Subject: Robot to load our lathes, 120 a year

We build small CNC lathes and sell them through dealers. Customers want two lathes served by one machine, so we need a six-axis robot arm that travels on a floor track in front of them. We supply the control cabinet and the fence.

The work is hubs and flanges up to 100 mm long. Each has a collar 16 to 22 mm across, with a neck behind it at least 5 mm thinner. The robot carries 15 kg at the middle of its hand: a blank and a finished part together, neither over 10 kg. Once the finished part is clear of the spindle, the blank must take its place there within 1.5 s. A part must stay held if the air fails. Dealers fit other hands too, so the tool flange is ISO 9409-1-63-4-M6.

Spindles are 1000 mm above the floor. We need 1150 mm reach from the arm's upright turning axis, 150 degrees of turn each way at 90 degrees/s, and 2000 mm of travel at 900 mm/s. Positions must repeat within 0.2 mm.

Space is tight. The track may be 3400 mm long, and track and carriage 1100 mm wide. The track may be 320 mm high, and fitters of up to 100 kg will stand on it. Nothing may rise above 2 m in any position, work excluded. The whole robot may weigh 1300 kg, for our dealers' fork trucks.

It runs two shifts a day among chips and coolant. The track must be greased without taking covers off. Supply is three-phase 200 V and air at 5 bar.

We can pay 48,000 euros for each robot without its cabinet.

---

**What the lathes ask of the arm**

The payload weighs 15 × 9.81 = 147 N. I allow 130 kg for everything carried beyond the top of the lower arm, payload included, and 650 kg for all that travels. Both are estimates until the first robot is weighed. The hardest cases are the lower arm at either end of its swing, the arm stretched out while it turns, and an overrun into a stop.

**An arm that keeps its forearm level**

A plain chain of links would put the payload 1207 mm from the shoulder at full reach, or 178 N m on that drive. It would also tip the part with every move. I use two parallelograms instead: a rear link keeps the head level, and an upper link keeps the forearm level. The head only moves along an arc, so the shoulder drive feels the payload at no more than 650 × sin 67° = 598 mm, or 88 N m. The price is two links and four bearing pins.

The lower arm is 650 mm and the upper arm 370 mm. With the lower arm 63° forward and the chucks at spindle height, reach is 104 + 579 − 262 + 354 + 536 = 1311 mm. A 450 mm lower arm would give about 1090 mm, which is too short. The highest point is the hand turned upward, at about 1795 mm.

The elbow drive sits 262 mm behind the head's pivot, so in the rear link its weight works against that of the forearm.

**Seven drives**

- Travel: 600 N moves 650 kg at 0.9 m/s². The 4.8 N m motor, a 10:1 gearbox and a 30 mm pinion radius give 1600 N before losses. At 900 mm/s the motor turns at 2865 rpm.
- Waist: I allow 100 kg m² at full reach. Stopping from 90°/s in 0.2 s then takes 785 N m. The drive is rated at 800 and may peak at 2000, and its motor gives 7.2 × 147 = 1058 N m before losses.
- Shoulder: 130 × 9.81 × 0.598 = 763 N m, plus about 75 for the arm itself. A 2500 N gas spring at a 138 mm lever takes back 344, which leaves about 490 of the rated 1500. The drive could hold the arm alone; the spring frees torque for acceleration.
- Elbow: 60 kg at 370 mm is 218 N m, against 500.
- Roll: with the wrist bent 90° this axis carries the same load as the bend below, about 49 N m, against 60.
- Bend: the payload at 232 mm needs 34 N m, and hand and wrist about 15 more. The drive is rated at 60.
- Twist: a 10 kg part with its centre 182 mm off the axis needs 18 N m, against 30.

One arcminute at the waist moves the chucks 0.38 mm, so waist, shoulder and elbow get cycloidal reducers and the wrist gets strain wave units. At the rack an arcminute is 0.009 mm, so a cheaper planetary gearbox will do there.

**Exchanging parts at the spindle**

One gripper would have to put the finished part down before it fetched the blank. Two three-jaw chucks, back to back across the twist axis, exchange them by half a turn: 180° at 240°/s is 0.75 s, plus starting and stopping.

A chuck closes with 1800 N. At a friction of 0.2 that holds 360 N, against 98 N for a 10 kg part. Its spring alone closes with 470 N and holds only 94 N, so the fingers also have claws that close behind the collar.

**A track that people stand on**

A slot along the top would let chips in and leave nowhere to stand. I close the top and let the carriage straddle it. Its shoes reach in under the side skirts to four blocks on two size 35 rails. Weight puts about 1.6 kN on each block. The outstretched arm, about 900 N m across 580 mm, adds or takes 0.8 kN, so no block lifts under standing load.

Carriage 800, stroke 2000, two 80 mm buffers, two 10 mm end plates and 10 mm of gap at each end make 3000 mm.

The energy chain's 75 mm radius gives a loop that tops out at 202 mm. A 125 mm radius would reach 302 mm and, with the deck's supports above it, break the height limit. The thickest cable, 10 mm, bends at 7.5 diameters.

Five posts carry a 2.5 mm steel cover with bonded chequer plate. A nipple on each outer side of the carriage feeds the rail blocks, and one of them also feeds the rack's brush.

**Castings, plate and the price**

At 120 a year I avoid dies. The two arms, the head and the housings are sand cast in A356 with 1.2° of draft and bored afterwards. In iron each would weigh about 2.7 times as much, and both the shoulder and the fork trucks would feel it. The base and turret plate sit low and stay in cast iron. The shoulder bracket and the two links are ductile iron. The bed is welded from S235 beams and ties, which needs no pattern. The two main pivots use the same design of shaft, spacer and cap, and the same bearings. Drives, guides, bearings and chucks are bought.

Aluminium under screw heads needs care. The lower arm's eight M14 screws stand on a 105 mm circle. At the 3500 N m peak each must hold 3500 / 0.0525 / 8 = 8.3 kN by friction. A 60 kN preload at 0.15 gives 9 kN. That is only 8% more, on an assumed friction with sealant in the joint, so the friction has to be measured before release, or pins must share the load. Under a bare 21 mm head that preload would press at 380 MPa; a hardened 28 mm washer brings it to 140.

**One bearing for the turret**

A crossed roller ring of 310 × 410 mm carries the turret alone. The waist reducer has bearings of its own, and the two would fight if both were clamped to fixed faces. The ring is therefore clocked true to the reducer, and a shim is ground to the gap left over the reducer's case.

**Cables through seven axes**

Lines run through the chain, up a duct into a connector box, then through a 48 mm tube on the waist axis. Two 40 mm conduits pass the arm's joints. In the wrist, flat cables and hoses lie in coils that take the roll and the bend. A rotary union with slip ring crosses the twist axis. The harness parts at plugs in the connector box, the elbow housing and the rear of the forearm.

**Building and servicing it**

The bed is levelled first, then come rails, rack, side frames with the travel drive, posts and covers, and the carriage plate. Base, turret, shoulder, lower arm, head, elbow, forearm, wrist and hand follow in that order, several of them built aside. The gas spring is fitted empty and charged in place. Gauge pins set four axes to zero, and marks set roll and twist.

**Check against the brief**

- Payload 15 kg: missed at the bend, otherwise to be tested. The drives' ratings cover it, but the bend reducer is the weak spot: the axis holds about 49 N m, while such a flat unit is typically rated near 47. Its life is to be tested. The bend must get a reducer rated for its drive's 60 N m, and the room for it in the wrist has to be worked out.
- Exchange in 1.5 s: not fully shown. The half turn takes about 0.85 s with ramps of 0.1 s, and a push of 100 mm at the travel drive's peak of 1500 N takes 0.42 s. Backing off to swing, and settling, must fit into the 0.23 s left; that move is to be worked out.
- Part held without air: met by the claws for collars of 16 to 22 mm with the stated neck. The claws open to 23 mm, which leaves the widest collar 0.5 mm on each side; set 0.5 mm further in, they would open to just 22 and leave it none. The faces still close on 15 mm. To be proved with real parts.
- Tool flange: met. A hose tube clamped inside the hand would stand 12 mm out of the flange's middle, and other hands would need a bore there. It therefore ends 1 mm below the flange's 6 mm recess. As there is no room to clamp round it, the union's stem reaches in and locks into its end against turning, with two tongues.
- Reach 1150 mm: met, 1311 mm at spindle height.
- Turn and travel, ranges and speeds: met, with 150° each way and 2000 mm. The waist motor runs at 2205 rpm, above its rated 2000 but within its allowed overspeed.
- Repeatability 0.2 mm: to be tested. Backlash at the rack means stops should be approached from one side.
- Track length 3400 mm: met, 3039 mm over the sockets and the other end's screw heads.
- Width 1100 mm: met, 961 mm over the grease nipples.
- Track height 320 mm: met, 279 mm over the screw heads.
- Fitter of 100 kg: the posts reach about 140 MPa, of the 235 at which they yield, when he stands at the tip of their longer arm. The sheet between them is to be load tested.
- Height 2 m: met, about 1.8 m.
- Mass 1300 kg: met by estimate. The pieces add up to about 1150 kg.
- Chips and coolant: covers, seals and glands are provided; to be tested.
- Two shifts a day: not shown. The life of reducers, bearings and belts has to be worked out from the lathes' cycle.
- Greasing the track: met, by the nipples outside the carriage.
- Supply 200 V and 5 bar: met; motors and chucks are chosen for them.
- Price: not costed. Sand patterns, the welded bed, shared pivot pieces and the planetary travel gearbox serve it. Quotes must be added up against the 48,000 euros.

Some hazards stay open. The harness twists sharply at the waist and is a wearing part: 150° each way over about 110 mm, while robot cable typically takes 180° to 360° a metre. It needs a longer free length or a coil there, which isn't drawn yet. Roll, bend and twist have no solid stops, so the controller alone limits them and keeps the hand off the robot's own body. The buyer must be asked for monitored limits in the cabinet. A runaway carriage at full speed carries ½ × 650 × 0.9² = 263 J and may bend an end plate. That I don't accept: buffers, end plates and their screws must be worked out to stop it with the motor still pushing, even if the track grows longer.

**Wrist, track ends and waist harness still to change**

The model that follows doesn't yet have the changes to bend reducer, track ends and waist harness. All three hold up its release.

design.py (build123d, millimetres) builds the pieces and their assembly, and ends with product, the parts list, where each made piece names the folder of its shop programs. Its other words: bodies: what moves as one, the first standing still; joins: how the copies of a body hold; joints: a tree, each at 0 in the pose drawn; stops: copies that meet at the end of a range; loops: pins that close a linkage; couples: gears, screws, belts and cables; cables: drawn only; order: each copy with the way it comes from, and how far; show: about six seconds of the product at work; stands: false if it is held, hung or bolted down; mounted: what a wall, door or bench holds; slack: loose by nature, but captive; yearly: how many are made in a year; spec: the ratings, loads, sizes and flows of such a product; drives: what moves each axis; tools: tool points with their payload; tolerances: datums, sizes and fits that matter, by piece. Part 1 of 7:

FILE: design.py
"""Six-axis machine-tending robot on a covered floor track, with a double three-jaw hand."""
import contextlib
import functools
import math
from typing import NamedTuple

from build123d import *


# Axes. x: the way the forearm points; y: along the track; z: up.
STROKE = 2000
WAIST_RANGE, SHOULDER_RANGE, ELBOW_RANGE = (-150, 150), (-50, 80), (-89, 21)
CARRIAGE_TOP = 310
TURRET_TOP = 500
SHOULDER_X, SHOULDER_Z = 104, 620
ARM_LENGTH, ARM_LEAN = 650, 17
REAR_PIVOT = (-265, -8)  # of the rear link, from each pivot of the lower arm
ELBOW_AXIS = (-262, -24)  # from the head's pivot
UPPER_LENGTH, UPPER_RISE = 370, 23
TOP_PIVOT = (37, 190)  # of the upper link, from each pivot of the upper arm
FOREARM_Y = 81
WRIST_REACH = 304  # from the forearm's pivot to the wrist's centre
FLANGE_REACH = 150
CHUCK_REACH = 82  # from the tool flange to the chucks

UP, DOWN, FORE, AFT, FAR, NEAR = (0, 0, 1), (0, 0, -1), (1, 0, 0), (-1, 0, 0), (0, 1, 0), (0, -1, 0)
DRAFT = 1.2
PLAY = 0.04  # comes off a pilot or a shaft that slips into its seat
WIDE_PLAY = 0.16  # the same for a wide pilot
PRESS = 0.06  # interference of a pressed ring or plug
LEAD_IN = 0.8
EDGE_BREAK, BRUSH_BREAK = 0.5, 0.3  # of the cut edges that a hand meets, by a cutter or file and by a brush
# Mastering: at zero a gauge pin passes through both sides of the waist, the shoulder, the elbow and the bend, and two marks meet at the roll and the twist.
ZERO_PIN, ZERO_MARK = 6, 3


class Thread(NamedTuple):
    pitch: float
    core: float
    clearance: float
    counterbore: float
    head: float
    key: float


# ISO 261 threads, ISO 273 holes, ISO 4762 heads.
METRIC = {3: Thread(0.5, 2.5, 3.4, 6.5, 5.5, 2.5), 4: Thread(0.7, 3.3, 4.5, 8, 7, 3), 5: Thread(0.8, 4.2, 5.5, 10, 8.5, 4), 6: Thread(1, 5, 6.6, 11, 10, 5),
          8: Thread(1.25, 6.8, 9, 14, 13, 6), 10: Thread(1.5, 8.5, 11, 18, 16, 8), 12: Thread(1.75, 10.2, 13.5, 20, 18, 10),
          14: Thread(2, 12, 15.5, 24, 21, 12), 16: Thread(2, 14, 17.5, 26, 24, 14)}


def polar(radius, angle, x=0, y=0):
    return x + radius * math.cos(math.radians(angle)), y + radius * math.sin(math.radians(angle))


def ring(count, diameter, start=0, x=0, y=0, skip=()):
    return [polar(diameter / 2, a, x, y) for a in (start + 360 * k / count for k in range(count)) if a not in skip]


def corners(across_x, across_y, x=0, y=0):
    return [(x + i * across_x / 2, y + j * across_y / 2) for i, j in ((1, 1), (-1, 1), (-1, -1), (1, -1))]


def at_x(x, points):
    return [(x, y, z) for y, z in points]


def at_y(y, points):
    return [(x, y, z) for x, z in points]


def at_z(z, points=((0, 0),)):
    return [(x, y, z) for x, y in points]


def axis(origin, z_dir, x_dir=None):
    """A place whose z runs along z_dir."""
    return Location(Plane(origin=origin, x_dir=x_dir, z_dir=z_dir))


def side(x, z, angle=0, y=0):
    """A place in the plane of the arm: x along the link, z toward the viewer."""
    return axis((x, y, z), NEAR, (math.cos(math.radians(angle)), 0, math.sin(math.radians(angle))))


class Holes(NamedTuple):
    """Equal holes: their mouths, the way the tool goes in, and their sizes."""
    points: list
    way: tuple
    d: float
    depth: float
    kind: str = "drill"  # drill, tap, ream, seat (bored to H7) or pocket
    blind: bool = True
    sink: float = 0  # depth of the counterbore
    sink_d: float = 0
    pitch: float = 0
    proud: float = 0  # the counterbore starts this far outside the mouth
    cone: float = 0  # diameter of the countersink

    @property
    def core(self):
        return METRIC[self.d].core if self.d in METRIC and self.pitch == METRIC[self.d].pitch else self.d - self.pitch

    @property
    def drilled(self):
        return self.depth + (math.ceil(2 * self.pitch) if self.blind else 0)

    def places(self, inward=0):
        return [axis(Vector(p) + Vector(self.way) * inward, -Vector(self.way)) for p in self.points]


def clear(points, way, size, through, sink=0, proud=0):
    return Holes(points, way, METRIC[size].clearance, through, "drill", False, sink, METRIC[size].counterbore if sink else 0, proud=proud)


WASHERS = {10: (10.5, 20, 2), 12: (13, 24, 2.5), 14: (15, 28, 2.5)}  # ISO 7089


def washered(points, way, size, through, sink, proud=0):
    """In cast aluminium, a hardened washer spreads the force of a screw's head."""
    return clear(points, way, size, through, sink, proud)._replace(sink_d=WASHERS[size][1] + 1)


def countersunk(points, way, size, through):
    return Holes(points, way, METRIC[size].clearance, through, "drill", False, cone=round(2.24 * size, 1))


def plain(points, way, d, depth, blind=False):
    return Holes(points, way, d, depth, "drill", blind)


def tapped(points, way, size, depth, blind=True, pitch=0):
    return Holes(points, way, size, depth, "tap", blind, pitch=pitch or METRIC[size].pitch)


def reamed(points, way, d, depth, blind=True):
    return Holes(points, way, d, depth, "ream", blind)


def seat(points, way, d, depth, blind=True):
    return Holes(points, way, d, depth, "seat", blind)


def recess(points, way, d, depth, blind=True):
    return Holes(points, way, d, depth, "pocket", blind)


def cutter(h):
    """What one hole takes away, along -z from its mouth."""
    r, top = h.d / 2, h.proud + 0.5
    if h.sink:
        line = [(h.sink_d / 2, top), (h.sink_d / 2, -h.sink), (r, -h.sink)]
    elif h.cone or h.kind == "seat":
        mouth = h.cone / 2 or r + LEAD_IN
        line = [(mouth, top), (mouth, 0), (r, r - mouth)]
    else:
        line = [(r, top)]
    line.append((r, -h.depth - (0 if h.blind else 0.5)))
    if h.kind == "tap" and h.blind:
        line += [(h.core / 2, -h.depth), (h.core / 2, -h.drilled)]
    return Solid.revolve(Face(Wire.make_polygon([(r, 0, z) for r, z in [(0, top), *line, (0, line[-1][1])]])), 360, Axis.Z)


def drill(*groups):
    """Cuts holes into the part that is being built."""
    for h in groups:
        with Locations(*h.places()):
            add(cutter(h), mode=Mode.SUBTRACT)


def threads(*groups):
    return [{"male": False, "d": h.d, "pitch": h.pitch, "from": list(Vector(p) + Vector(h.way) * h.sink), "to": list(Vector(p) + Vector(h.way) * h.depth)}
            for h in groups if h.kind == "tap" for p in h.points]


def stud(d, start, end, pitch=0):
    return [{"male": True, "d": d, "pitch": pitch or METRIC[d].pitch, "from": [0, 0, start], "to": [0, 0, end]}]


class Round(NamedTuple):
    """A turned shape: steps (diameter, from, to) outside and inside, with chamfered edges."""
    outside: list
    inside: list = ()
    edge: float = 0.5

    @property
    def points(self):
        low, high = self.outside[0][1], self.outside[-1][2]
        line = [(d / 2, z) for d, *ends in self.outside for z in ends]
        line += [(d / 2, z) for d, *ends in reversed(self.inside or [(0, low, high)]) for z in reversed(ends)]
        out = []
        for a, b, c in zip(line[-1:] + line, line, line[1:] + line[:1]):
            before, after = Vector(*a) - Vector(*b), Vector(*c) - Vector(*b)
            if self.edge and b[0] and after.cross(before).Z > 0 and min(before.length, after.length) >= 2.4 * self.edge:
                out += [tuple(Vector(*b) + v.normalized() * self.edge)[:2] for v in (before, after)]
            else:
                out.append(b)
        return out


def outline(*points, plane=Plane.XY):
    """A sketch through points (x, y), or (x, y, radius) at a rounded corner."""
    with BuildSketch() as sketch:
        Polygon(*[p[:2] for p in points], align=None)
        for p in points:
            if len(p) > 2:
                fillet(sketch.vertices().sort_by_distance(p[:2])[0], p[2])
    face = sketch.face()
    return plane * (face if face.normal_at().Z > 0 else -face)


def oblong(x0, x1, y0, y1, radius=0):
    return outline(*[(*p, radius) if radius else p for p in ((x0, y0), (x1, y0), (x1, y1), (x0, y1))])


def centred(width, height, radius=0, x=0, y=0):
    return oblong(x - width / 2, x + width / 2, y - height / 2, y + height / 2, radius)


def grown(sketch, amount):
    return Face(sketch.outer_wire().offset_2d(amount))


def disc(d, x=0, y=0):
    return Face(Wire.make_circle(d / 2, Plane((x, y, 0))))


def wrap(*circles):
    """The outline of a band round circles (x, y, radius), anticlockwise."""
    angles = [math.degrees(math.atan2(b[1] - a[1], b[0] - a[0]) - math.acos((a[2] - b[2]) / math.dist(a[:2], b[:2]))) for a, b in zip(circles, circles[1:] + circles[:1])]
    edges = []
    for k, (x, y, r) in enumerate(circles):
        turn, (u, v, s) = (angles[k] - angles[k - 1]) % 360, circles[(k + 1) % len(circles)]
        edges.append(Edge.make_three_point_arc(*[polar(r, angles[k] - turn * share, x, y) for share in (1, 0.5, 0)]))
        edges.append(Edge.make_line(polar(r, angles[k], x, y), polar(s, angles[k], u, v)))
    return Face(Wire(edges))


def spin(shape, mode=Mode.ADD):
    """Revolves a turned shape, or a half section (r, z), about z."""
    revolve(outline(*(shape.points if isinstance(shape, Round) else shape), plane=Plane.XZ), Axis.Z, mode=mode)


def prism(sketch, z0, z1, mode=Mode.ADD):
    extrude(Pos(0, 0, z0) * sketch, z1 - z0, dir=UP, mode=mode)


def slab(sketch, root, end, edge=0):
    """Cast metal from root to end along z: it leans in by the draft, and the edges at its end are rounded."""
    with BuildPart() as part:
        prism(sketch, min(root, end), max(root, end))
        draft([f for f in part.faces() if abs(f.normal_at().Z) < 0.5], Plane((0, 0, root), z_dir=UP if end > root else DOWN), DRAFT)
        if edge:
            fillet(part.faces().sort_by(Axis.Z)[-1 if end > root else 0].edges(), edge)
    return part.solid()


def rims(part):
    """The edges round a plate's two faces."""
    faces = part.faces().sort_by(Axis.Z)
    return [*faces[0].outer_wire().edges(), *faces[-1].outer_wire().edges()]


def cut_edges(part, thickness):
    """The edges of a bent sheet that lie between a cut face and one of its two sides."""
    faces = [f for f in part.faces() if 2 * f.area / f.outer_wire().length < thickness]
    edges = [e for f in faces for e in f.edges()]
    return [e for e in edges if edges.count(e) == 1]


def ledges(part, *heights):
    """The outside edges round the level faces at these heights."""
    faces = [f for f in part.faces().filter_by(Plane.XY) if round(f.center().Z, 2) in heights]
    return [e for f in faces for e in f.outer_wire().edges() if part.part.distance_to(e @ 0.5 + f.normal_at()) > 0.5]


def mouths(part, d, height):
    """The edges of the bores of this diameter that open at this height."""
    return [e for e in part.edges().filter_by(GeomType.CIRCLE) if (round(2 * e.radius, 2), round(e.arc_center.Z, 2)) == (d, height)]


def link_outline(length, first, second, half_first, half_second, blend):
    """Two eyes of these radii and the shank between them, blended."""
    flat = round(first / 5)  # for the vise
    with BuildSketch() as sketch:
        for x, radius in ((flat / 2, first), (length - flat / 2, second)):
            with Locations((x, 0)):
                SlotCenterToCenter(flat, 2 * radius)
        Polygon((0, -half_first), (length, -half_second), (length, half_second), (0, half_first), align=None)
        fillet([v for v in sketch.vertices() if abs(v.Y) > 1 and flat + 1 < v.X < length - flat - 1], blend)
    return sketch.face()


def folded(line, thickness, radius, plane=Plane.XY):
    """The section of a sheet that is bent along this middle line, with an inside radius (or one for each bend)."""
    radii = radius if isinstance(radius, tuple) else (radius,) * (len(line) - 2)
    ways = [(Vector(*b) - Vector(*a)).normalized() for a, b in zip(line, line[1:])]
    sides = []
    for hand in (1, -1):
        points = []
        for k, p in enumerate(line):
            before, after = ways[max(k - 1, 0)], ways[min(k, len(ways) - 1)]
            corner = Vector(*p) + Vector(UP).cross(before + after) * (hand * thickness / 2 / (1 + before.dot(after)))
            bend = (radii[k - 1] + thickness * (before.cross(after).Z * hand < 0),) if 0 < k < len(ways) else ()
            points.append((corner.X, corner.Y, *bend))
        sides += points[::hand]
    return outline(*sides, plane=plane)


class Gear(NamedTuple):
    module: float
    teeth: int
    backlash: float = 0.1

    @property
    def radius(self):
        return self.module * self.teeth / 2

    @property
    def tip(self):
        return self.radius + self.module

    @property
    def root(self):
        return self.radius - 1.25 * self.module

    def half_angle(self, r):
        """Half the angle of a 20 degree involute tooth at radius r, in degrees."""
        involute = lambda a: math.tan(a) - a
        base = self.radius * math.cos(math.radians(20))
        return math.degrees((math.pi * self.module / 2 - self.backlash) / 2 / self.radius + involute(math.radians(20)) - involute(math.acos(min(base / r, 1))))


def gear_outline(gear):
    """Spur teeth, the first on +x."""
    start = max(gear.root, gear.radius * math.cos(math.radians(20)))
    radii, step = [start, (start + gear.tip) / 2, gear.tip], 360 / gear.teeth
    tip, root = gear.half_angle(gear.tip), gear.half_angle(start)
    edges = []
    for a in (k * step for k in range(gear.teeth)):
        for hand in (-1, 1):
            edges.append(Edge.make_three_point_arc(*[polar(r, a + hand * gear.half_angle(r)) for r in radii]))
            if start > gear.root:
                edges.append(Edge.make_line(*[polar(r, a + hand * root) for r in (gear.root, start)]))
        edges.append(Edge.make_three_point_arc(*[polar(gear.tip, a + b) for b in (-tip, 0, tip)]))
        edges.append(Edge.make_three_point_arc(*[polar(gear.root, a + b) for b in (root, step / 2, step - root)]))
    return Face(Wire.combine(edges, 1e-6)[0])


KEYS = {12: (4, 1.8), 22: (6, 2.8)}  # DIN 6885, normal fit: the width of a shaft's key (h9) and of the hub's keyway (JS9), and that keyway's depth


def keyway(d):
    width, depth = KEYS[d]
    return oblong(0, d / 2 + depth, -width / 2, width / 2)


def key_on_shaft(d, z0, z1):
    width, depth = KEYS[d]
    prism(oblong(0, d / 2 + depth - 0.3, -width / 2, width / 2), z0, z1)


# Standard parts and bought units, drawn simply to their catalogue sizes.

@functools.cache
def make_screw(standard, size, length):
    t = METRIC[size]
    tip = min(0.12 * size, 0.6)
    shank = [(0, -length), (size / 2 - tip, -length), (size / 2, tip - length)]
    high = {"ISO4762": size, "ISO7380": 0.55 * size, "ISO10642": 0, "ISO4026": 0, "ISO4017": 10}[standard]
    with BuildPart() as part:
        if standard == "ISO4762":
            spin([*shank, (size / 2, 0), (t.head / 2, 0), (t.head / 2, 0.9 * size), (t.head / 2 - 0.09 * size, size), (0, size)])
        elif standard == "ISO7380":
            rim = (1.9 if size < 6 else 1.75) * size / 2
            spin([*shank, (size / 2, 0), (rim, 0), (rim, 0.15 * high), (0.8 * rim, 0.62 * high), (0.42 * rim, high), (0, high)])
        elif standard == "ISO10642":
            spin([*shank, (size / 2, -0.62 * size), (1.12 * size, 0), (0, 0)])
        else:
            spin([*shank, (size / 2, 0), (0, 0)])
        with BuildSketch():
            RegularPolygon((t.head if standard == "ISO4017" else t.key * (1 if standard == "ISO4762" else 0.65)) / 2, 6, major_radius=False, rotation=30)
        if standard == "ISO4017":
            extrude(amount=high)
        else:
            prism(part.pending_faces.pop(), high - (0.55 if standard == "ISO4762" else 0.33) * size, high, Mode.SUBTRACT)
    return part.part


def turned(shape, *holes):
    """A plain round part with its holes."""
    with BuildPart() as part:
        spin(shape)
        drill(*holes)
    return part.part


@functools.cache
def make_dowel(d, length):
    return turned(Round([(d, 0, length)], edge=d / 10))


def make_diamond_pin(d, length, shank):
    """Above its shank it is relieved along x, the way to its round partner."""
    with BuildPart() as part:
        spin(Round([(d, 0, shank), (d - 2 * PLAY, shank, length)], edge=d / 10))
        for hand in (1, -1):
            prism(outline(*[(hand * d * x, d * y) for x, y in ((0.05, 0.55), (0.4, 0), (0.05, -0.55), (1, -1), (1, 1))]), shank, length, Mode.SUBTRACT)
    return part.part


@functools.cache
def make_washer(bore, d, thick):
    return turned(Round([(d, 0, thick)], [(bore, 0, thick)], 0))


def raceway(bore, d, width, kind, play=0):
    """The line between a bearing's rings; the rolling parts are drawn with the inner one."""
    low, high = [bore / 2 + share * (d - bore) / 2 + play for share in (0.32, 0.7)]
    return {"ball": [(low, 0), (low, 0.3 * width - play), (high, 0.3 * width - play), (high, 0.7 * width + play), (low, 0.7 * width + play), (low, width)],
            "taper": [(high, 0), (low + 1, width)], "needle": [(low, 0), (low, width)]}[kind]


@functools.cache
def make_inner_ring(bore, d, width, kind="ball"):
    return turned([(bore / 2, width - 0.3), (bore / 2, 0.3), (bore / 2 + 0.3, 0), *raceway(bore, d, width, kind), (bore / 2 + 0.3, width)])


@functools.cache
def make_outer_ring(bore, d, width, kind="ball"):
    return turned([(d / 2, width - 0.3), (d / 2, 0.3), (d / 2 - 0.3, 0), *raceway(bore, d, width, kind, 0.04), (d / 2 - 0.3, width)])


@functools.cache
def make_lip_seal(bore, d, width):
    with BuildPart() as part:
        spin([(bore / 2 + 1.5, 0), (d / 2, 0), (d / 2, width), (d / 2 - 1.5, width), (d / 2 - 1.5, 2), (bore / 2 + 3, 2), (bore / 2 + 2.5, width - 1), (bore / 2, width - 1), (bore / 2, width - 3)])
    return part.part


SWITCH_LENGTH, LINK_SWITCH_LENGTH = 50, 25


@functools.cache
def make_switch():
    """Inductive switch, M8 x 1; its face is at z = 0."""
    return turned(Round([(8, 0, SWITCH_LENGTH - 6), (6.5, SWITCH_LENGTH - 6, SWITCH_LENGTH)]))


def make_link_switch():
    """Inductive switch, M5 x 0.5; its face is at z = 0."""
    return turned(Round([(5, 0, LINK_SWITCH_LENGTH)]))


def make_nut(size, across, high):
    with BuildPart() as part:
        with BuildSketch():
            RegularPolygon(across / 2, 6, major_radius=False)
            Circle(size / 2, mode=Mode.SUBTRACT)
        extrude(amount=high)
    return part.part


@functools.cache
def make_nipple():
    """Grease nipple, DIN 71412 A M6."""
    with BuildPart() as part:
        spin([(0, -5.5), (3, -5.5), (3, 0), (2.2, 3), (2.2, 6), (3.2, 7, 0.6), (3.2, 8.5, 1), (1.5, 10.5), (0, 10.5)])
        with BuildSketch():
            RegularPolygon(4.5, 6, major_radius=False)
        extrude(amount=3)
    return part.part


@functools.cache
def make_vent():
    with BuildPart() as part:
        spin(Round([(6, -6, 0), (8, 0, 6)]))
        with BuildSketch():
            RegularPolygon(4.5, 6, major_radius=False)
        extrude(amount=3)
    return part.part


O_RING_CORD, O_RING_SEATED, O_RING_GROOVE = 2, 1.5, 2.7


def o_ring_groove(pilot, z):
    ends = z - O_RING_GROOVE / 2, z + O_RING_GROOVE / 2
    spin(Round([(pilot + 1, *ends)], [(pilot - 2 * O_RING_SEATED, *ends)], 0), Mode.SUBTRACT)


def make_o_ring(pilot):
    with BuildPart() as part:
        Torus(pilot / 2 - O_RING_SEATED + O_RING_CORD / 2, O_RING_CORD / 2)
    return part.part


def make_grommet(window, thick):
    """It lines a window in a plate below z = 0, and its lip lies on the plate."""
    with BuildPart() as part:
        prism(window, -thick, 0)
        prism(grown(window, 2), 0, 1.5)
        prism(grown(window, -1), -thick, 1.5, Mode.SUBTRACT)
    return part.part


STOP_PIN = (28, 50, 25)  # diameter, length, stud


def make_stop(d, length, shank):
    """A solid pin with a stud M16 and a hexagon socket."""
    with BuildPart() as part:
        spin(Round([(16, -shank, 0), (d, 0, length)], edge=1))
        with BuildSketch(Plane.XY.offset(length)):
            RegularPolygon(6, 6, major_radius=False)
        extrude(amount=-10, mode=Mode.SUBTRACT)
    return part.part


PAD_WIDTH, PAD_BACK, PAD_LENGTH, PAD_THICK, BLOCK_THICK = 28, 3, 100, 16, 38
PAD_HOLES = countersunk(at_z(PAD_BACK, [(hand * (PAD_LENGTH / 2 - 8), 0) for hand in (1, -1)]), DOWN, 5, PAD_BACK)


@functools.cache
def make_stop_pad(thick):
    """Urethane on a steel back."""
    with BuildPart() as part:
        prism(centred(PAD_LENGTH, PAD_WIDTH, 2), 0, thick)
        drill(recess([(x, y, thick) for x, y, _ in PAD_HOLES.points], DOWN, 12, thick - PAD_BACK), PAD_HOLES)
    return part.part


@functools.cache
def make_spacer(size, across, length):
    """Hexagon spacer, a stud at its foot and a thread in its top."""
    with BuildPart() as part:
        with BuildSketch():
            RegularPolygon(across / 2, 6, major_radius=False)
        extrude(amount=length)
        prism(disc(size), -2 * size, 0)
        drill(tapped(at_z(length), DOWN, size, 2.5 * size))
    return part.part


class Motor(NamedTuple):
    """A servo motor: its flange's face at z = 0, its shaft toward -z, its plugs toward +y."""
    flange: float
    pilot: float
    circle: float
    screw: int
    body: float
    length: float
    shaft: float
    reach: float
    keyed: float  # length of the shaft beyond its shoulder

    @property
    def thick(self):
        return 12 if self.flange > 80 else 7

    @property
    def brake(self):
        return round(0.66 * self.length)

    @property
    def encoder(self):
        return round(0.84 * self.length)

    @property
    def pattern(self):
        return ring(4, self.circle, 45)

    @property
    def holes(self):
        return clear(at_z(self.thick, self.pattern), DOWN, self.screw, self.thick)

    @property
    def end_hole(self):
        return tapped(at_z(-self.reach), UP, 6 if self.shaft > 14 else 4, 16 if self.shaft > 14 else 10)

    @property
    def plugs(self):
        """The block that takes the power and the encoder plug: half its width, its outer face, its two ends."""
        return round(0.2 * self.flange), self.body / 2 + (18 if self.flange > 80 else 9), self.thick + 4, self.thick + round(self.flange / 3)


TRAVEL_MOTOR = Motor(100, 80, 115, 8, 98, 190, 22, 45, 35)
WAIST_MOTOR = Motor(130, 110, 145, 8, 124, 205, 22, 43, 23)
SHOULDER_MOTOR = Motor(130, 110, 145, 8, 124, 290, 22, 55, 32)
ELBOW_MOTOR = Motor(130, 110, 145, 8, 112, 280, 22, 55, 42)
WRIST_MOTOR = Motor(60, 50, 70, 5, 58, 118, 12, 30, 15)


@functools.cache
def make_stator(m):
    with BuildPart() as part:
        prism(oblong(-m.flange / 2, m.flange / 2, -m.flange / 2, m.flange / 2), 0, m.thick)
        prism(disc(m.circle + 2.2 * m.screw), 0, m.thick, Mode.INTERSECT)
        neck, room = m.shaft + 6.1, 0.6 * m.body
        spin(Round([(m.pilot - PLAY, -3, 0), (m.body, 0, m.brake)]))
        spin(Round([(neck, -3, m.thick + 4), (room, m.thick + 4, m.brake - 8), (neck, m.brake - 8, m.brake)], edge=0), Mode.SUBTRACT)
        half, face, *ends = m.plugs
        prism(oblong(-half, half, m.body / 2 - 8, face, 2), *ends)
        drill(m.holes)
    return part.part


@functools.cache
def make_rotor(m):
    with BuildPart() as part:
        neck, plate = m.shaft + 6, (m.brake + m.encoder) / 2
        spin(Round([(m.shaft - 0.02, -m.reach, m.keyed - m.reach), (neck, m.keyed - m.reach, m.thick + 4.1), (0.6 * m.body - 1.4, m.thick + 4.1, m.brake - 8.1),
                    (neck, m.brake - 8.1, plate), (0.75 * m.body, plate, plate + 3), (m.shaft, plate + 3, m.encoder + 6), (0.5 * m.body, m.encoder + 6, m.encoder + 8)]))
        key_on_shaft(m.shaft, 2 - m.reach, m.keyed - m.reach - 2)
        drill(m.end_hole)
    return part.part


@functools.cache
def make_brake(m):
    plate = (m.brake + m.encoder) / 2
    return turned(Round([(m.body, m.brake, m.encoder)], [(m.shaft + 8, m.brake, plate - 0.2), (0.75 * m.body + 2, plate - 0.2, plate + 3.2), (m.shaft + 2, plate + 3.2, m.encoder)]))


@functools.cache
def make_encoder(m):
    return turned(Round([(round(0.76 * m.body), m.encoder, m.length)], [(0.5 * m.body + 4, m.encoder, m.encoder + 9), (0, m.encoder + 9, m.length)], 1.5))


CONDUIT = 40
FITTING_SIDE, FITTING_PITCH, FITTING_FLANGE, FITTING_BEND, FITTING_OUT, FITTING_TAIL, FITTING_BORE = 68, 54, 6, 60, 92, 14, 34
FITTING_HOLES = clear(at_z(FITTING_FLANGE, corners(FITTING_PITCH, FITTING_PITCH)), DOWN, 6, FITTING_FLANGE)
SWIVEL_COLLAR, SWIVEL_BEAD, SWIVEL_RANGE, SWIVEL_LUG = (54, 20), (48, 8, 12), (-15, 40), 15


def bend_path(start):
    """It turns from +z to +y."""
    with BuildLine(Plane.YZ) as path:
        Line((0, start), (0, FITTING_OUT - FITTING_BEND))
        RadiusArc((0, FITTING_OUT - FITTING_BEND), (FITTING_BEND, FITTING_OUT), FITTING_BEND)
        Line((FITTING_BEND, FITTING_OUT), (FITTING_BEND + FITTING_TAIL, FITTING_OUT))
    return path.wire()


def make_conduit_elbow():
    """A flanged bend."""
    with BuildPart() as part:
        prism(centred(FITTING_SIDE, FITTING_SIDE, 6), 0, FITTING_FLANGE)
        sweep(disc(CONDUIT + 3), bend_path(0))
        sweep(disc(FITTING_BORE), bend_path(0), mode=Mode.SUBTRACT)
        drill(FITTING_HOLES)
    return part.part


def swivel_sector(first, last):
    return outline((0, 0), *[polar(FITTING_SIDE, a - 90) for a in (first - 10, last + 10)]) & disc(SWIVEL_COLLAR[0] + 1)


def make_swivel_flange():
    """On the turret the bend turns in its flange, as far as its lug may go in the collar's notch."""
    (d, top), (bead, low, high) = SWIVEL_COLLAR, SWIVEL_BEAD
    with BuildPart() as part:
        prism(centred(FITTING_SIDE, FITTING_SIDE, 6), 0, FITTING_FLANGE)
        prism(disc(d), 0, top)
        spin(Round([(FITTING_BORE, 0, FITTING_FLANGE - 0.1), (CONDUIT + 3.2, FITTING_FLANGE - 0.1, low - 0.1), (bead + 0.2, low - 0.1, high + 0.1), (CONDUIT + 3.2, high + 0.1, top)], edge=0), Mode.SUBTRACT)
        prism(swivel_sector(*SWIVEL_RANGE), SWIVEL_LUG - 0.2, top, Mode.SUBTRACT)
        drill(FITTING_HOLES)
    return part.part


def make_swivel_bend():
    with BuildPart() as part:
        sweep(lift(FITTING_FLANGE) * disc(CONDUIT + 3), bend_path(FITTING_FLANGE))
        spin(Round([SWIVEL_BEAD], edge=0))
        prism(swivel_sector(0, 0), SWIVEL_LUG, SWIVEL_COLLAR[1])
        sweep(lift(FITTING_FLANGE) * disc(FITTING_BORE), bend_path(FITTING_FLANGE), mode=Mode.SUBTRACT)
    return part.part


GLAND_LENGTH = 30


@functools.cache
def make_conduit_gland():
    """A straight conduit fitting, M32 x 1.5."""
    return turned(Round([(32, -9, 0), (CONDUIT + 4, 0, GLAND_LENGTH)], [(27, -9, GLAND_LENGTH)], 1))


CLIP_HOLE, CLAMP_HOLE = [clear(at_z(5, [(x, 0)]), DOWN, size, 5) for x, size in ((30, 8), (22, 6))]
CLIP_HEIGHT, CLIP_OFFSET, CLIP_HALF, CLAMP_HEIGHT = 44, 22, 9, 34


def make_clamp():
    with BuildPart() as part:
        extrude(Plane.YZ * disc(CONDUIT + 10, 0, CLAMP_HEIGHT), 10, both=True)
        prism(oblong(-10, 10, -10, 10), 0, CLAMP_HEIGHT - CONDUIT / 2)
        prism(oblong(-10, 32, -10, 10, 4), 0, 5)
        extrude(Plane.YZ * disc(CONDUIT + 0.4, 0, CLAMP_HEIGHT), 10, both=True, mode=Mode.SUBTRACT)
        drill(CLAMP_HOLE)
    return part.part


def make_clip():
    """The conduit slides through it, and may lean 30 degrees each way in its trumpet mouths."""
    middle, throat, mouth = Plane.XY.shift_origin((0, CLIP_OFFSET, 0)).offset(CLIP_HEIGHT), CONDUIT / 2 + 5, CONDUIT / 2 + 10.5
    with BuildSketch() as bore:
        with BuildLine():
            ThreePointArc((-CLIP_HALF, mouth), (0, throat), (CLIP_HALF, mouth))
            Polyline((CLIP_HALF, mouth), (CLIP_HALF, 0), (-CLIP_HALF, 0), (-CLIP_HALF, mouth))
        make_face()
    with BuildPart() as part:
        extrude(Plane.YZ * disc(2 * mouth + 4, CLIP_OFFSET, CLIP_HEIGHT), CLIP_HALF, both=True)
        prism(oblong(-CLIP_HALF, CLIP_HALF, -10, 10), 0, CLIP_HEIGHT - CONDUIT / 4)
        prism(oblong(-10, 40, -10, 10, 4), 0, 5)
        revolve(middle * bore.face(), Axis(middle.origin, FORE), mode=Mode.SUBTRACT)
        drill(CLIP_HOLE)
    return part.part


TRACK_END = STROKE / 2 + 490
TIE_Y, SEAM = [-1430, -960, -480, 0, 480, 960, 1430], 0.5  # cover and chain tray come in halves, which meet over the middle tie
TIE_WIDTH, TIE_THICK = 120, 15
BEAM_IN, BEAM_OUT, BEAM_TOP, SEAT_Z = 195, 345, 55, 51
ANCHOR_X = 326  # for M16 cap screws in flush floor anchors, which are left out
JACK_Y = 35  # a screw beside each anchor levels the bed before its ties are grouted; its thread first takes an eye bolt for lifting
RAIL_X, RAIL_WIDTH, RAIL_HEIGHT, RAIL_LENGTH, RAIL_PITCH = 290, 34, 29, 2920, 80  # profile rail, size 35
BLOCK_WIDTH, BLOCK_LENGTH, BLOCK_HEIGHT, BLOCK_Y = 100, 109, 48, 300
PINION = Gear(3, 20, 0.15)
RACK_TEETH, RACK_SIDE, RACK_BACK, RACK_SCREW_X, RACK_PITCH = 229, 30, 228, 218, 125
RACK_LENGTH = RACK_TEETH * math.pi * PINION.module
RACK_LINE = RACK_SIDE - PINION.module - RACK_BACK
PINION_X = RACK_LINE + PINION.radius
COVER_HALF, COVER_TOP, COVER_LOW, COVER_SHEET, COVER_BEND = 420, 276, 124, 2.5, 3
POST_SHEET, POST_STEM, POST_REACH, POST_FLAT, POST_FOOT_THICK = 5, (40, 150), 410, 40, 10
POST_Y = TIE_Y[1:-1]
END_THICK = 10
TRAY_X, TRAY_HALF, TRAY_HEIGHT, TRAY_SHEET, TRAY_END, TRAY_SCREW_Y = -47, 75, 40, 2, 1470, 12
CHAIN_OUTSIDE, CHAIN_INSIDE, CHAIN_RADIUS, CHAIN_LENGTH = (141, 35), (125, 25), 75, 1400
CHAIN_END_Y, CHAIN_END_LENGTH, CHAIN_SCREW_X = 45, 50, (-45, 45)
# Each line has a lane of its own on the chain's neutral axis, and bends at 7.5 diameters or more: air, three signal cables, then power for twist, elbow, travel, bend, roll, waist and shoulder.
CHAIN_LINES, LANE_PLAY, DIVIDER = (8, 10, 10, 10, 5.5, 7, 8, 5.5, 5.5, 8, 10), 1.5, (2, 12)
LANE_STEPS = [d + LANE_PLAY + DIVIDER[0] for d in CHAIN_LINES]
LANE_EDGES = [sum(LANE_STEPS[:k]) - sum(LANE_STEPS) / 2 for k in range(len(LANE_STEPS) + 1)]
LANES = [(a + b) / 2 for a, b in zip(LANE_EDGES, LANE_EDGES[1:])]
BUFFER_D, BUFFER_LENGTH, BUFFER_X, BUFFER_Z = 50, 80, 370, 105

POST_FOOT = corners(100, 80, sum(POST_STEM) / 2, 7)
POST_SCREW_X, POST_SCREW_Y = (-395, -130, 130, 395), 10
POST_TOP = [(x, hand * POST_SCREW_Y) for x in POST_SCREW_X for hand in (1, -1)]
TIE_ANCHORS = plain(at_z(TIE_THICK, [(hand * ANCHOR_X, hand * y) for hand in (-1, 1) for y in (0, JACK_Y)]), DOWN, 18, TIE_THICK)
TIE_TAPS = [tapped(at_z(TIE_THICK, POST_FOOT), DOWN, 8, TIE_THICK, False),
            tapped(at_z(TIE_THICK, [(TRAY_X, TRAY_SCREW_Y), (TRAY_X, -TRAY_SCREW_Y), *[(TRAY_X + x, -CHAIN_END_Y) for x in CHAIN_SCREW_X]]), DOWN, 5, TIE_THICK, False)]
TIE_OUTLINE = oblong(-BEAM_OUT, BEAM_OUT, -TIE_WIDTH / 2, TIE_WIDTH / 2, 5)


def make_tie():
    with BuildPart() as part:
        prism(TIE_OUTLINE, 0, TIE_THICK)
        drill(TIE_ANCHORS, *TIE_TAPS)
    return part.part


RAIL_SCREW_Y = [k * RAIL_PITCH for k in range(-18, 19)]
RACK_SCREW_Y = [k * RACK_PITCH for k in range(-8, 9)]
END_SCREWS = [(235, 33), (305, 33)]
BEAM_SECTION = [(BEAM_IN, TIE_THICK), (BEAM_OUT, TIE_THICK), (BEAM_OUT, SEAT_Z), (RAIL_X - RAIL_WIDTH / 2, SEAT_Z), (RAIL_X - RAIL_WIDTH / 2, BEAM_TOP),
                (RACK_BACK, BEAM_TOP), (RACK_BACK, SEAT_Z), (BEAM_IN, SEAT_Z)]
BEAM_TOP_HOLES = [tapped(at_z(SEAT_Z, [(RAIL_X, y) for y in RAIL_SCREW_Y] + [(RACK_SCREW_X, y) for y in RACK_SCREW_Y]), DOWN, 8, 16),
                  clear(at_z(SEAT_Z, [(ANCHOR_X, y) for y in TIE_Y]), DOWN, 16, SEAT_Z - TIE_THICK, 17),
                  tapped(at_z(SEAT_Z, [(ANCHOR_X, y + JACK_Y) for y in TIE_Y]), DOWN, 16, SEAT_Z - TIE_THICK, False)]
BEAM_END_HOLES = [tapped(at_y(hand * TRACK_END, END_SCREWS), (0, -hand, 0), 10, 21) for hand in (1, -1)]


def make_beam():
    """Its seats have a shoulder each, which lines up the rail and the rack."""
    with BuildPart() as part:
        extrude(outline(*BEAM_SECTION, plane=Plane.XZ), TRACK_END, both=True)
        drill(*BEAM_TOP_HOLES, *BEAM_END_HOLES)
    return part.part


RAIL_HOLES = clear(at_z(RAIL_HEIGHT, [(0, y) for y in RAIL_SCREW_Y]), DOWN, 8, RAIL_HEIGHT, 12)
BLOCK_PATTERN = corners(82, 62)
BLOCK_TAPS = tapped(at_z(BLOCK_HEIGHT, BLOCK_PATTERN), DOWN, 10, 19)
PORT_RING = 9  # the seat of an O-ring 6 x 2, which seals each block's grease port against the shoe
BLOCK_PORT = [recess(at_z(BLOCK_HEIGHT), DOWN, PORT_RING + 1, O_RING_SEATED), plain(at_z(BLOCK_HEIGHT), DOWN, 3, 10, True)]


def rail_section(play):
    half = [(RAIL_WIDTH / 2 + play, z) for z in (0, 9)] + [(12 + play, 14), (12 + play, 17 - play), (RAIL_WIDTH / 2 + play, 22 - play), (RAIL_WIDTH / 2 + play, RAIL_HEIGHT + play)]
    return outline(*half, *[(-x, z) for x, z in reversed(half)], plane=Plane.XZ)


def make_rail():
    with BuildPart() as part:
        extrude(rail_section(0), RAIL_LENGTH / 2, both=True)
        drill(RAIL_HOLES)
    return part.part


def make_block():
    with BuildPart() as part:
        prism(oblong(-35, 35, -BLOCK_LENGTH / 2, BLOCK_LENGTH / 2), 7.5, BLOCK_HEIGHT - 2)
        prism(oblong(-BLOCK_WIDTH / 2, BLOCK_WIDTH / 2, -40, 40), 24, BLOCK_HEIGHT)
        extrude(rail_section(0.04), BLOCK_LENGTH, both=True, mode=Mode.SUBTRACT)
        drill(BLOCK_TAPS, *BLOCK_PORT)
    return part.part


RACK_HOLES = clear(at_z(RACK_SIDE, [(-RACK_SCREW_X, y) for y in RACK_SCREW_Y]), DOWN, 8, RACK_SIDE, 13)
RACK_PLUG = (METRIC[8].counterbore, 4.5)  # flush over each screw, so that the overtravel switches see steel up to the rack's ends


def make_rack():
    m, slope = PINION.module, math.tan(math.radians(20))
    half_gap = (math.pi * m / 2 + PINION.backlash) / 2
    gap = [(-m, 1), (1.25 * m, 1), (1.25 * m, -1), (-m, -1)]
    teeth = [(RACK_LINE - deep, (k + 0.5) * math.pi * m - RACK_LENGTH / 2 - hand * (half_gap - deep * slope)) for k in range(RACK_TEETH) for deep, hand in gap]
    with BuildPart() as part:
        prism(outline((RACK_LINE + m, -RACK_LENGTH / 2), *teeth, (RACK_LINE + m, RACK_LENGTH / 2), (-RACK_BACK, RACK_LENGTH / 2), (-RACK_BACK, -RACK_LENGTH / 2)), 0, RACK_SIDE)
        drill(RACK_HOLES)
    return part.part


POST_HEAD, POST_LOW, POST_WEB = COVER_TOP - COVER_SHEET, TIE_THICK + POST_FOOT_THICK, POST_FLAT / 2 + 1.5 * POST_SHEET
POST_ROOT, POST_TIP, POST_BLEND = 222, 252, 15
POST_LINE = [(POST_WEB, POST_LOW), (POST_WEB, POST_HEAD - POST_SHEET / 2), (-POST_FLAT / 2, POST_HEAD - POST_SHEET / 2)]
POST_SIDE = [(-POST_REACH, POST_TIP), (POST_STEM[0], POST_ROOT, POST_BLEND), *[(x, POST_LOW) for x in POST_STEM], (POST_STEM[1], POST_ROOT, POST_BLEND), (POST_REACH, POST_TIP)]
POST_TAPS = tapped(at_z(POST_HEAD, POST_TOP), DOWN, 5, POST_SHEET, False)
POST_FOOT_OUTLINE = centred(130, 105, 5, sum(POST_STEM) / 2, 7)
POST_HOLES = clear(at_z(POST_LOW, POST_FOOT), DOWN, 8, POST_FOOT_THICK)


def make_post():
    """A T of sheet that carries the cover and a fitter on it. Its stem stands beside the energy chain, and the carriage's drive runs under its longer arm."""
    with BuildPart() as part:
        extrude(folded(POST_LINE, POST_SHEET, POST_SHEET, Plane.YZ), POST_REACH, both=True)
        extrude(outline(*POST_SIDE, (POST_REACH, POST_HEAD), (-POST_REACH, POST_HEAD), plane=Plane.XZ), POST_FLAT, both=True, mode=Mode.INTERSECT)
        drill(POST_TAPS)
    return part.part


def make_post_foot():
    """The stem stands on it between two fillet welds."""
    with BuildPart() as part:
        prism(POST_FOOT_OUTLINE, TIE_THICK, POST_LOW)
        drill(POST_HOLES)
    return part.part


COVER_END = TRACK_END + END_THICK
COVER_LINE = [(hand * (COVER_HALF - COVER_SHEET / 2), z) for hand in (-1, 1) for z in (COVER_LOW, COVER_TOP - COVER_SHEET / 2)[::-hand]]
COVER_HOLES = clear(at_z(COVER_TOP, [(x, y + POST_SCREW_Y) for y in POST_Y if y >= 0 for x in POST_SCREW_X[::3 if y else 1]]), DOWN, 5, COVER_SHEET)


def make_track_cover():
    with BuildPart() as part:
        extrude(folded(COVER_LINE, COVER_SHEET, COVER_BEND, Plane.XZ.offset(-SEAM)), COVER_END - SEAM, dir=FAR)
        chamfer(cut_edges(part, COVER_SHEET), BRUSH_BREAK)
        drill(COVER_HOLES)
    return part.part


TREAD, TREAD_FROM, TREAD_LUG, TREAD_PITCH = (770, 1470, 1.5), 20, (40, 9, 1), 58


def make_tread_plate():
    """Chequer plate: each lug lies across its neighbours."""
    (width, length, thick), (long, wide, high) = TREAD, TREAD_LUG
    lug, across_it, along_it = outline((long / 2, 0), (0, wide / 2), (-long / 2, 0), (0, -wide / 2)), width // TREAD_PITCH, length // TREAD_PITCH
    lug, spots = Solid.extrude(lug, (0, 0, high)), GridLocations(TREAD_PITCH, TREAD_PITCH, across_it, along_it).local_locations
    with BuildPart() as part:
        prism(centred(width, length), 0, thick)
        add([Pos(0, 0, thick) * spot * turn(45 * (-1) ** sum(divmod(k, along_it))) * lug for k, spot in enumerate(spots)], clean=False)
    return part.part


TRAY_LINE = [(hand * (TRAY_HALF - TRAY_SHEET / 2), TIE_THICK + z) for hand in (-1, 1) for z in (TRAY_HEIGHT, TRAY_SHEET / 2)[::-hand]]
TRAY_HOLES = clear(at_z(TIE_THICK + TRAY_SHEET, [(0, y + TRAY_SCREW_Y) for y in TIE_Y if y >= 0]), DOWN, 5, TRAY_SHEET)
TRAY_CHAIN_HOLES = clear(at_z(TIE_THICK + TRAY_SHEET, [(x, CHAIN_END_Y) for x in CHAIN_SCREW_X]), DOWN, 5, TRAY_SHEET)


def make_chain_tray():
    with BuildPart() as part:
        extrude(folded(TRAY_LINE, TRAY_SHEET, TRAY_SHEET, Plane.XZ.offset(-SEAM)), TRAY_END - SEAM, dir=FAR)
        drill(TRAY_HOLES, TRAY_CHAIN_HOLES)
    return part.part


CHAIN_END_HOLES = countersunk(at_z(4, [(x, 0) for x in CHAIN_SCREW_X]), DOWN, 5, 4)


def make_chain_end():
    """The energy chain's fixed bracket."""
    with BuildPart() as part:
        prism(centred(CHAIN_OUTSIDE[0], CHAIN_END_LENGTH), 0, CHAIN_OUTSIDE[1])
        prism(centred(CHAIN_INSIDE[0], CHAIN_END_LENGTH), CHAIN_END_HOLES.depth, CHAIN_OUTSIDE[1], Mode.SUBTRACT)
        prism(Sketch([centred(*DIVIDER, 0, x, (CHAIN_END_LENGTH - DIVIDER[1]) / 2) for x in LANE_EDGES[1:-1]]), 0, CHAIN_OUTSIDE[1])
        drill(CHAIN_END_HOLES)
    return part.part


END_HALF = COVER_HALF - COVER_SHEET - 1
END_OUTLINE = outline((-END_HALF, 2, 5), (END_HALF, 2, 5), (END_HALF, POST_HEAD - 0.5, 5), (-END_HALF, POST_HEAD - 0.5, 5))
END_HOLES = clear(at_z(END_THICK, [(hand * x, z) for x, z in END_SCREWS for hand in (1, -1)]), DOWN, 10, END_THICK)
BUFFER_TAPS = tapped(at_z(END_THICK, [(-BUFFER_X, BUFFER_Z), (BUFFER_X, BUFFER_Z)]), DOWN, 10, END_THICK, False)
SOCKET_AT = [(TRAY_X + 60 * k, 135) for k in (1, 0, -1)]  # two for power, one for signals
SOCKET_WINDOW, SOCKET_PATTERN = (35, 112), corners(32, 130)  # heavy connector, size 24B
SOCKET_HOLES = clear(at_z(4, SOCKET_PATTERN), DOWN, 4, 4)
SOCKET_TAPS = tapped(at_z(END_THICK, [(x + u, y + v) for x, y in SOCKET_AT for u, v in SOCKET_PATTERN]), DOWN, 4, END_THICK, False)
AIR_TAP = tapped(at_z(END_THICK, [(TRAY_X - 145, 150)]), DOWN, 12, END_THICK, False, 1.5)
# A closed box behind the sockets holds their terminals and the bed's earth screw; each cable leaves it through a gland that grips and seals it.
INLET_BOX, INLET_BOX_AT, INLET_WALL, INLET_DEEP, INLET_GAP, INLET_LID = (250, 150, 10), (TRAY_X + 10, SOCKET_AT[0][1]), 5, 70, 2, 5
INLET_PILLARS, GLAND_PATTERN, CABLE_GLAND = corners(216, 110, *INLET_BOX_AT), corners(30, 50), (16, 1.5, 24)
GLANDS_AT = [(x + u, y + v) for (x, y), count in zip(SOCKET_AT, (4, 3, 3)) for u, v in GLAND_PATTERN[:count]]
INLET_PILLAR_TAPS = tapped(at_z(0, INLET_PILLARS), UP, 5, END_THICK, False)
INLET_LID_OUTLINE = grown(centred(*INLET_BOX, *INLET_BOX_AT), -INLET_WALL / 2)
INLET_LID_HOLES = clear(at_z(-INLET_DEEP - INLET_LID, INLET_PILLARS), UP, 5, INLET_LID)
INLET_GLAND_TAPS = tapped(at_z(-INLET_DEEP - INLET_LID, GLANDS_AT), UP, CABLE_GLAND[0], INLET_LID, False, CABLE_GLAND[1])
BED_EARTH = tapped(at_z(0, [(TRAY_X + 113, SOCKET_AT[0][1])]), UP, 6, END_THICK, False)
INLET_OUTLINE = END_OUTLINE - [centred(*SOCKET_WINDOW, 3, *at) for at in SOCKET_AT]


def make_end_plate():
    with BuildPart() as part:
        prism(END_OUTLINE, 0, END_THICK)
        chamfer(rims(part), EDGE_BREAK)
        drill(END_HOLES, BUFFER_TAPS)
    return part.part


def make_inlet_plate():
    with BuildPart() as part:
        prism(INLET_OUTLINE, 0, END_THICK)
        chamfer(rims(part), EDGE_BREAK)
        drill(END_HOLES, BUFFER_TAPS, SOCKET_TAPS, AIR_TAP, BED_EARTH, INLET_PILLAR_TAPS)
    return part.part


def inlet_frame(z0, z1):
    outside = centred(*INLET_BOX, *INLET_BOX_AT)
    with BuildPart() as part:
        prism(outside - grown(outside, -INLET_WALL), z0, z1)
    return part.part


def make_inlet_box():
    """A length of rectangular tube."""
    return inlet_frame(-INLET_DEEP, -INLET_GAP)


def make_inlet_seal():
    """Foam, drawn as thick as it is when free."""
    return inlet_frame(-INLET_GAP, SEAL_THICK - INLET_GAP)


def make_gland_plate():
    with BuildPart() as part:
        prism(INLET_LID_OUTLINE, -INLET_DEEP - INLET_LID, -INLET_DEEP)
        drill(INLET_LID_HOLES, INLET_GLAND_TAPS)
    return part.part


def make_cable_gland():
    thread, _, length = CABLE_GLAND
    with BuildPart() as part:
        spin(Round([(thread, -INLET_LID, 0), (19, 0, length)], edge=1))
        with BuildSketch():
            RegularPolygon(10, 6, major_radius=False)
        extrude(amount=4)
        drill(plain(at_z(length), DOWN, max(CHAIN_LINES), length + INLET_LID))
    return part.part


def make_buffer():
    return turned(Round([(10, -END_THICK, 0), (BUFFER_D, 0, BUFFER_LENGTH)], edge=1))


@functools.cache
def make_socket():
    """A bulkhead housing with its insert and a coding rib."""
    with BuildPart() as part:
        prism(centred(43, 140, 5), 0, SOCKET_HOLES.depth)
        prism(centred(43, 120, 4), 0, 29)
        prism(centred(34, 104, 2), -END_THICK, 0)
        prism(centred(*SOCKET_WINDOW, 2), 14, 29, Mode.SUBTRACT)
        prism(oblong(14, 19, 40, 44), 14, 27)
        drill(SOCKET_HOLES)
    return part.part


def make_air_inlet():
    return turned(Round([(12, -END_THICK, 0), (18, 0, 8), (12, 8, 28)], [(6, -END_THICK, 28)]))


# The carriage. It straddles the cover, and its shoes reach in under the skirts.

CARRIAGE_HALF, CARRIAGE_END, TOP_THICK, PLATE_THICK = 470, 400, 15, 15
PLATE_LOW = CARRIAGE_TOP - TOP_THICK
SIDE_THICK, SIDE_LOW = 30, 58

SIDE_IN = CARRIAGE_HALF - SIDE_THICK
SIDE_BOLTS = [(CARRIAGE_HALF - SIDE_THICK / 2, y) for y in (-365, -165, 165, 365)]
SIDE_TAPS = tapped(at_z(PLATE_LOW, SIDE_BOLTS), DOWN, 16, 30)
GREASE_Y, GREASE_Z, DISTRIBUTOR = 120, 274, (24, 12)
WINDOW_Y, WINDOW_HALF, WINDOW_X = 123, 55, 320  # the cables pass under the skirt here
DUCT_SHEET, DUCT_DEEP, DUCT_HALF, DUCT_FLANGE, DUCT_ENDS = 1.5, 15, WINDOW_HALF - 2, 20, (COVER_LOW + 2, PLATE_LOW - 2)
DUCT_SCREWS = [(WINDOW_Y + hand * (DUCT_HALF + DUCT_FLANGE - 7), z) for hand in (1, -1) for z in (150, 270)]
DUCT_TAPS = tapped(at_x(SIDE_IN, DUCT_SCREWS), FORE, 5, 10)


def grease_way(y):
    """From the nipple outside to the distributor inside."""
    return [plain([(CARRIAGE_HALF, y, GREASE_Z)], AFT, 5, SIDE_THICK), tapped([(CARRIAGE_HALF, y, GREASE_Z)], AFT, 6, 8), tapped([(SIDE_IN, y, GREASE_Z)], FORE, 6, 8)]


FRONT_SIDE_HOLES, REAR_SIDE_HOLES = grease_way(GREASE_Y), [*grease_way(-GREASE_Y), DUCT_TAPS]


def side_plate(holes):
    with BuildPart() as part:
        prism(oblong(SIDE_IN, CARRIAGE_HALF, -CARRIAGE_END, CARRIAGE_END), SIDE_LOW, PLATE_LOW)
        chamfer(part.edges(), BRUSH_BREAK)
        drill(SIDE_TAPS, *holes)
    return part.part


def make_front_side_plate():
    return side_plate(FRONT_SIDE_HOLES)


def make_rear_side_plate():
    return side_plate(REAR_SIDE_HOLES)


def make_distributor():
    half, thick = DISTRIBUTOR[0] / 2, DISTRIBUTOR[1]
    with BuildPart() as part:
        prism(oblong(-half, half, -half, half, 2), 0, thick)
        prism(disc(6), -6, 0)
    return part.part


DUCT_SIDE = [(SIDE_IN - DUCT_SHEET / 2, DUCT_HALF + DUCT_FLANGE), (SIDE_IN - DUCT_SHEET / 2, DUCT_HALF + DUCT_SHEET / 2), (SIDE_IN - DUCT_DEEP - DUCT_SHEET / 2, DUCT_HALF + DUCT_SHEET / 2)]
DUCT_LINE = [(x, WINDOW_Y + hand * y) for hand in (1, -1) for x, y in DUCT_SIDE[::hand]]
DUCT_HOLES = clear(at_x(SIDE_IN - DUCT_SHEET, DUCT_SCREWS), FORE, 5, DUCT_SHEET)


def make_cable_duct():
    """It keeps the rising cables off the cover's skirt."""
    with BuildPart() as part:
        prism(folded(DUCT_LINE, DUCT_SHEET, DUCT_SHEET), *DUCT_ENDS)
        drill(DUCT_HOLES)
    return part.part


BLOCK_TOP = SEAT_Z + BLOCK_HEIGHT
SHOE_IN, SHOE_LOW, SHOE_SEAT = 234, BLOCK_TOP - 1, 345
SHOE_TOP = SHOE_LOW + PLATE_THICK
SHOE_OUTLINE = outline((SHOE_IN, -CARRIAGE_END), (SIDE_IN, -CARRIAGE_END), (SIDE_IN, WINDOW_Y - WINDOW_HALF), (WINDOW_X, WINDOW_Y - WINDOW_HALF, 10),
                       (WINDOW_X, WINDOW_Y + WINDOW_HALF, 10), (SIDE_IN, WINDOW_Y + WINDOW_HALF), (SIDE_IN, CARRIAGE_END), (SHOE_IN, CARRIAGE_END))
SHOE_SEATS = [oblong(SHOE_IN - 20, SHOE_SEAT, y - 55, y + 55, 10) for y in (-BLOCK_Y, BLOCK_Y)]
SHOE_HOLES = clear(at_z(SHOE_TOP, [(RAIL_X + x, hand * BLOCK_Y + y) for hand in (1, -1) for x, y in BLOCK_PATTERN]), DOWN, 10, PLATE_THICK)
SHOE_DRIVE_HOLES = clear(at_z(SHOE_TOP, corners(70, 110, 285)), DOWN, 10, PLATE_THICK)  # their play sets the pinion's backlash
SHOE_GREASE = tapped(at_z(SHOE_TOP, [(RAIL_X, y) for y in (BLOCK_Y, -BLOCK_Y)]), DOWN, 6, 8)  # for an elbow over each block's grease port
SHOE_GREASE_WAYS = plain(SHOE_GREASE.points, DOWN, SHOE_GREASE.core, PLATE_THICK)
GREASE_ELBOW_Z, GREASE_ELBOW_REACH = 9, 16


def make_shoe():
    with BuildPart() as part:
        prism(SHOE_OUTLINE, SHOE_LOW, SHOE_TOP)
        chamfer(rims(part), BRUSH_BREAK)
        for sketch in SHOE_SEATS:
            prism(sketch, SHOE_LOW, BLOCK_TOP, Mode.SUBTRACT)
        drill(SHOE_HOLES, SHOE_DRIVE_HOLES, SHOE_GREASE_WAYS, SHOE_GREASE)
    return part.part


def make_grease_elbow():
    """Its taper thread seals in the plate, and its collet grips the hose, which comes from +y."""
    with BuildPart() as part:
        spin(Round([(6, -6, 0), (10, 0, GREASE_ELBOW_Z + 5)]))
        extrude(Plane.XZ * disc(9, 0, GREASE_ELBOW_Z), -GREASE_ELBOW_REACH)
        drill(plain(at_z(-6), UP, 2.5, GREASE_ELBOW_Z + 6, True), plain([(0, GREASE_ELBOW_REACH, GREASE_ELBOW_Z)], NEAR, 2.5, GREASE_ELBOW_REACH + 2, True))
    return part.part


DRIVE_LOW, DRIVE_HALF = SHOE_LOW - PLATE_THICK, 88
DRIVE_OUTLINE = oblong(-335, -121, -DRIVE_HALF, DRIVE_HALF, 8)
GEARBOX_PILOT, GEARBOX_HALF, GEARBOX_AXIS, GEARBOX_PATTERN = 80, 45, 70, corners(72, 112)
DRIVE_SEAT = seat([(PINION_X, 0, SHOE_LOW)], DOWN, GEARBOX_PILOT, PLATE_THICK, False)
DRIVE_SWITCHES = tapped(at_z(SHOE_LOW, [(-RACK_SCREW_X, -75), (-RACK_SCREW_X, 75)]), DOWN, 8, PLATE_THICK, False, 1)
BRUSH_D = 12
BRUSH_TAP = tapped(at_z(SHOE_LOW, [(RACK_LINE + PINION.module + BRUSH_D / 2 + 0.5, 77)]), DOWN, 6, PLATE_THICK, False)
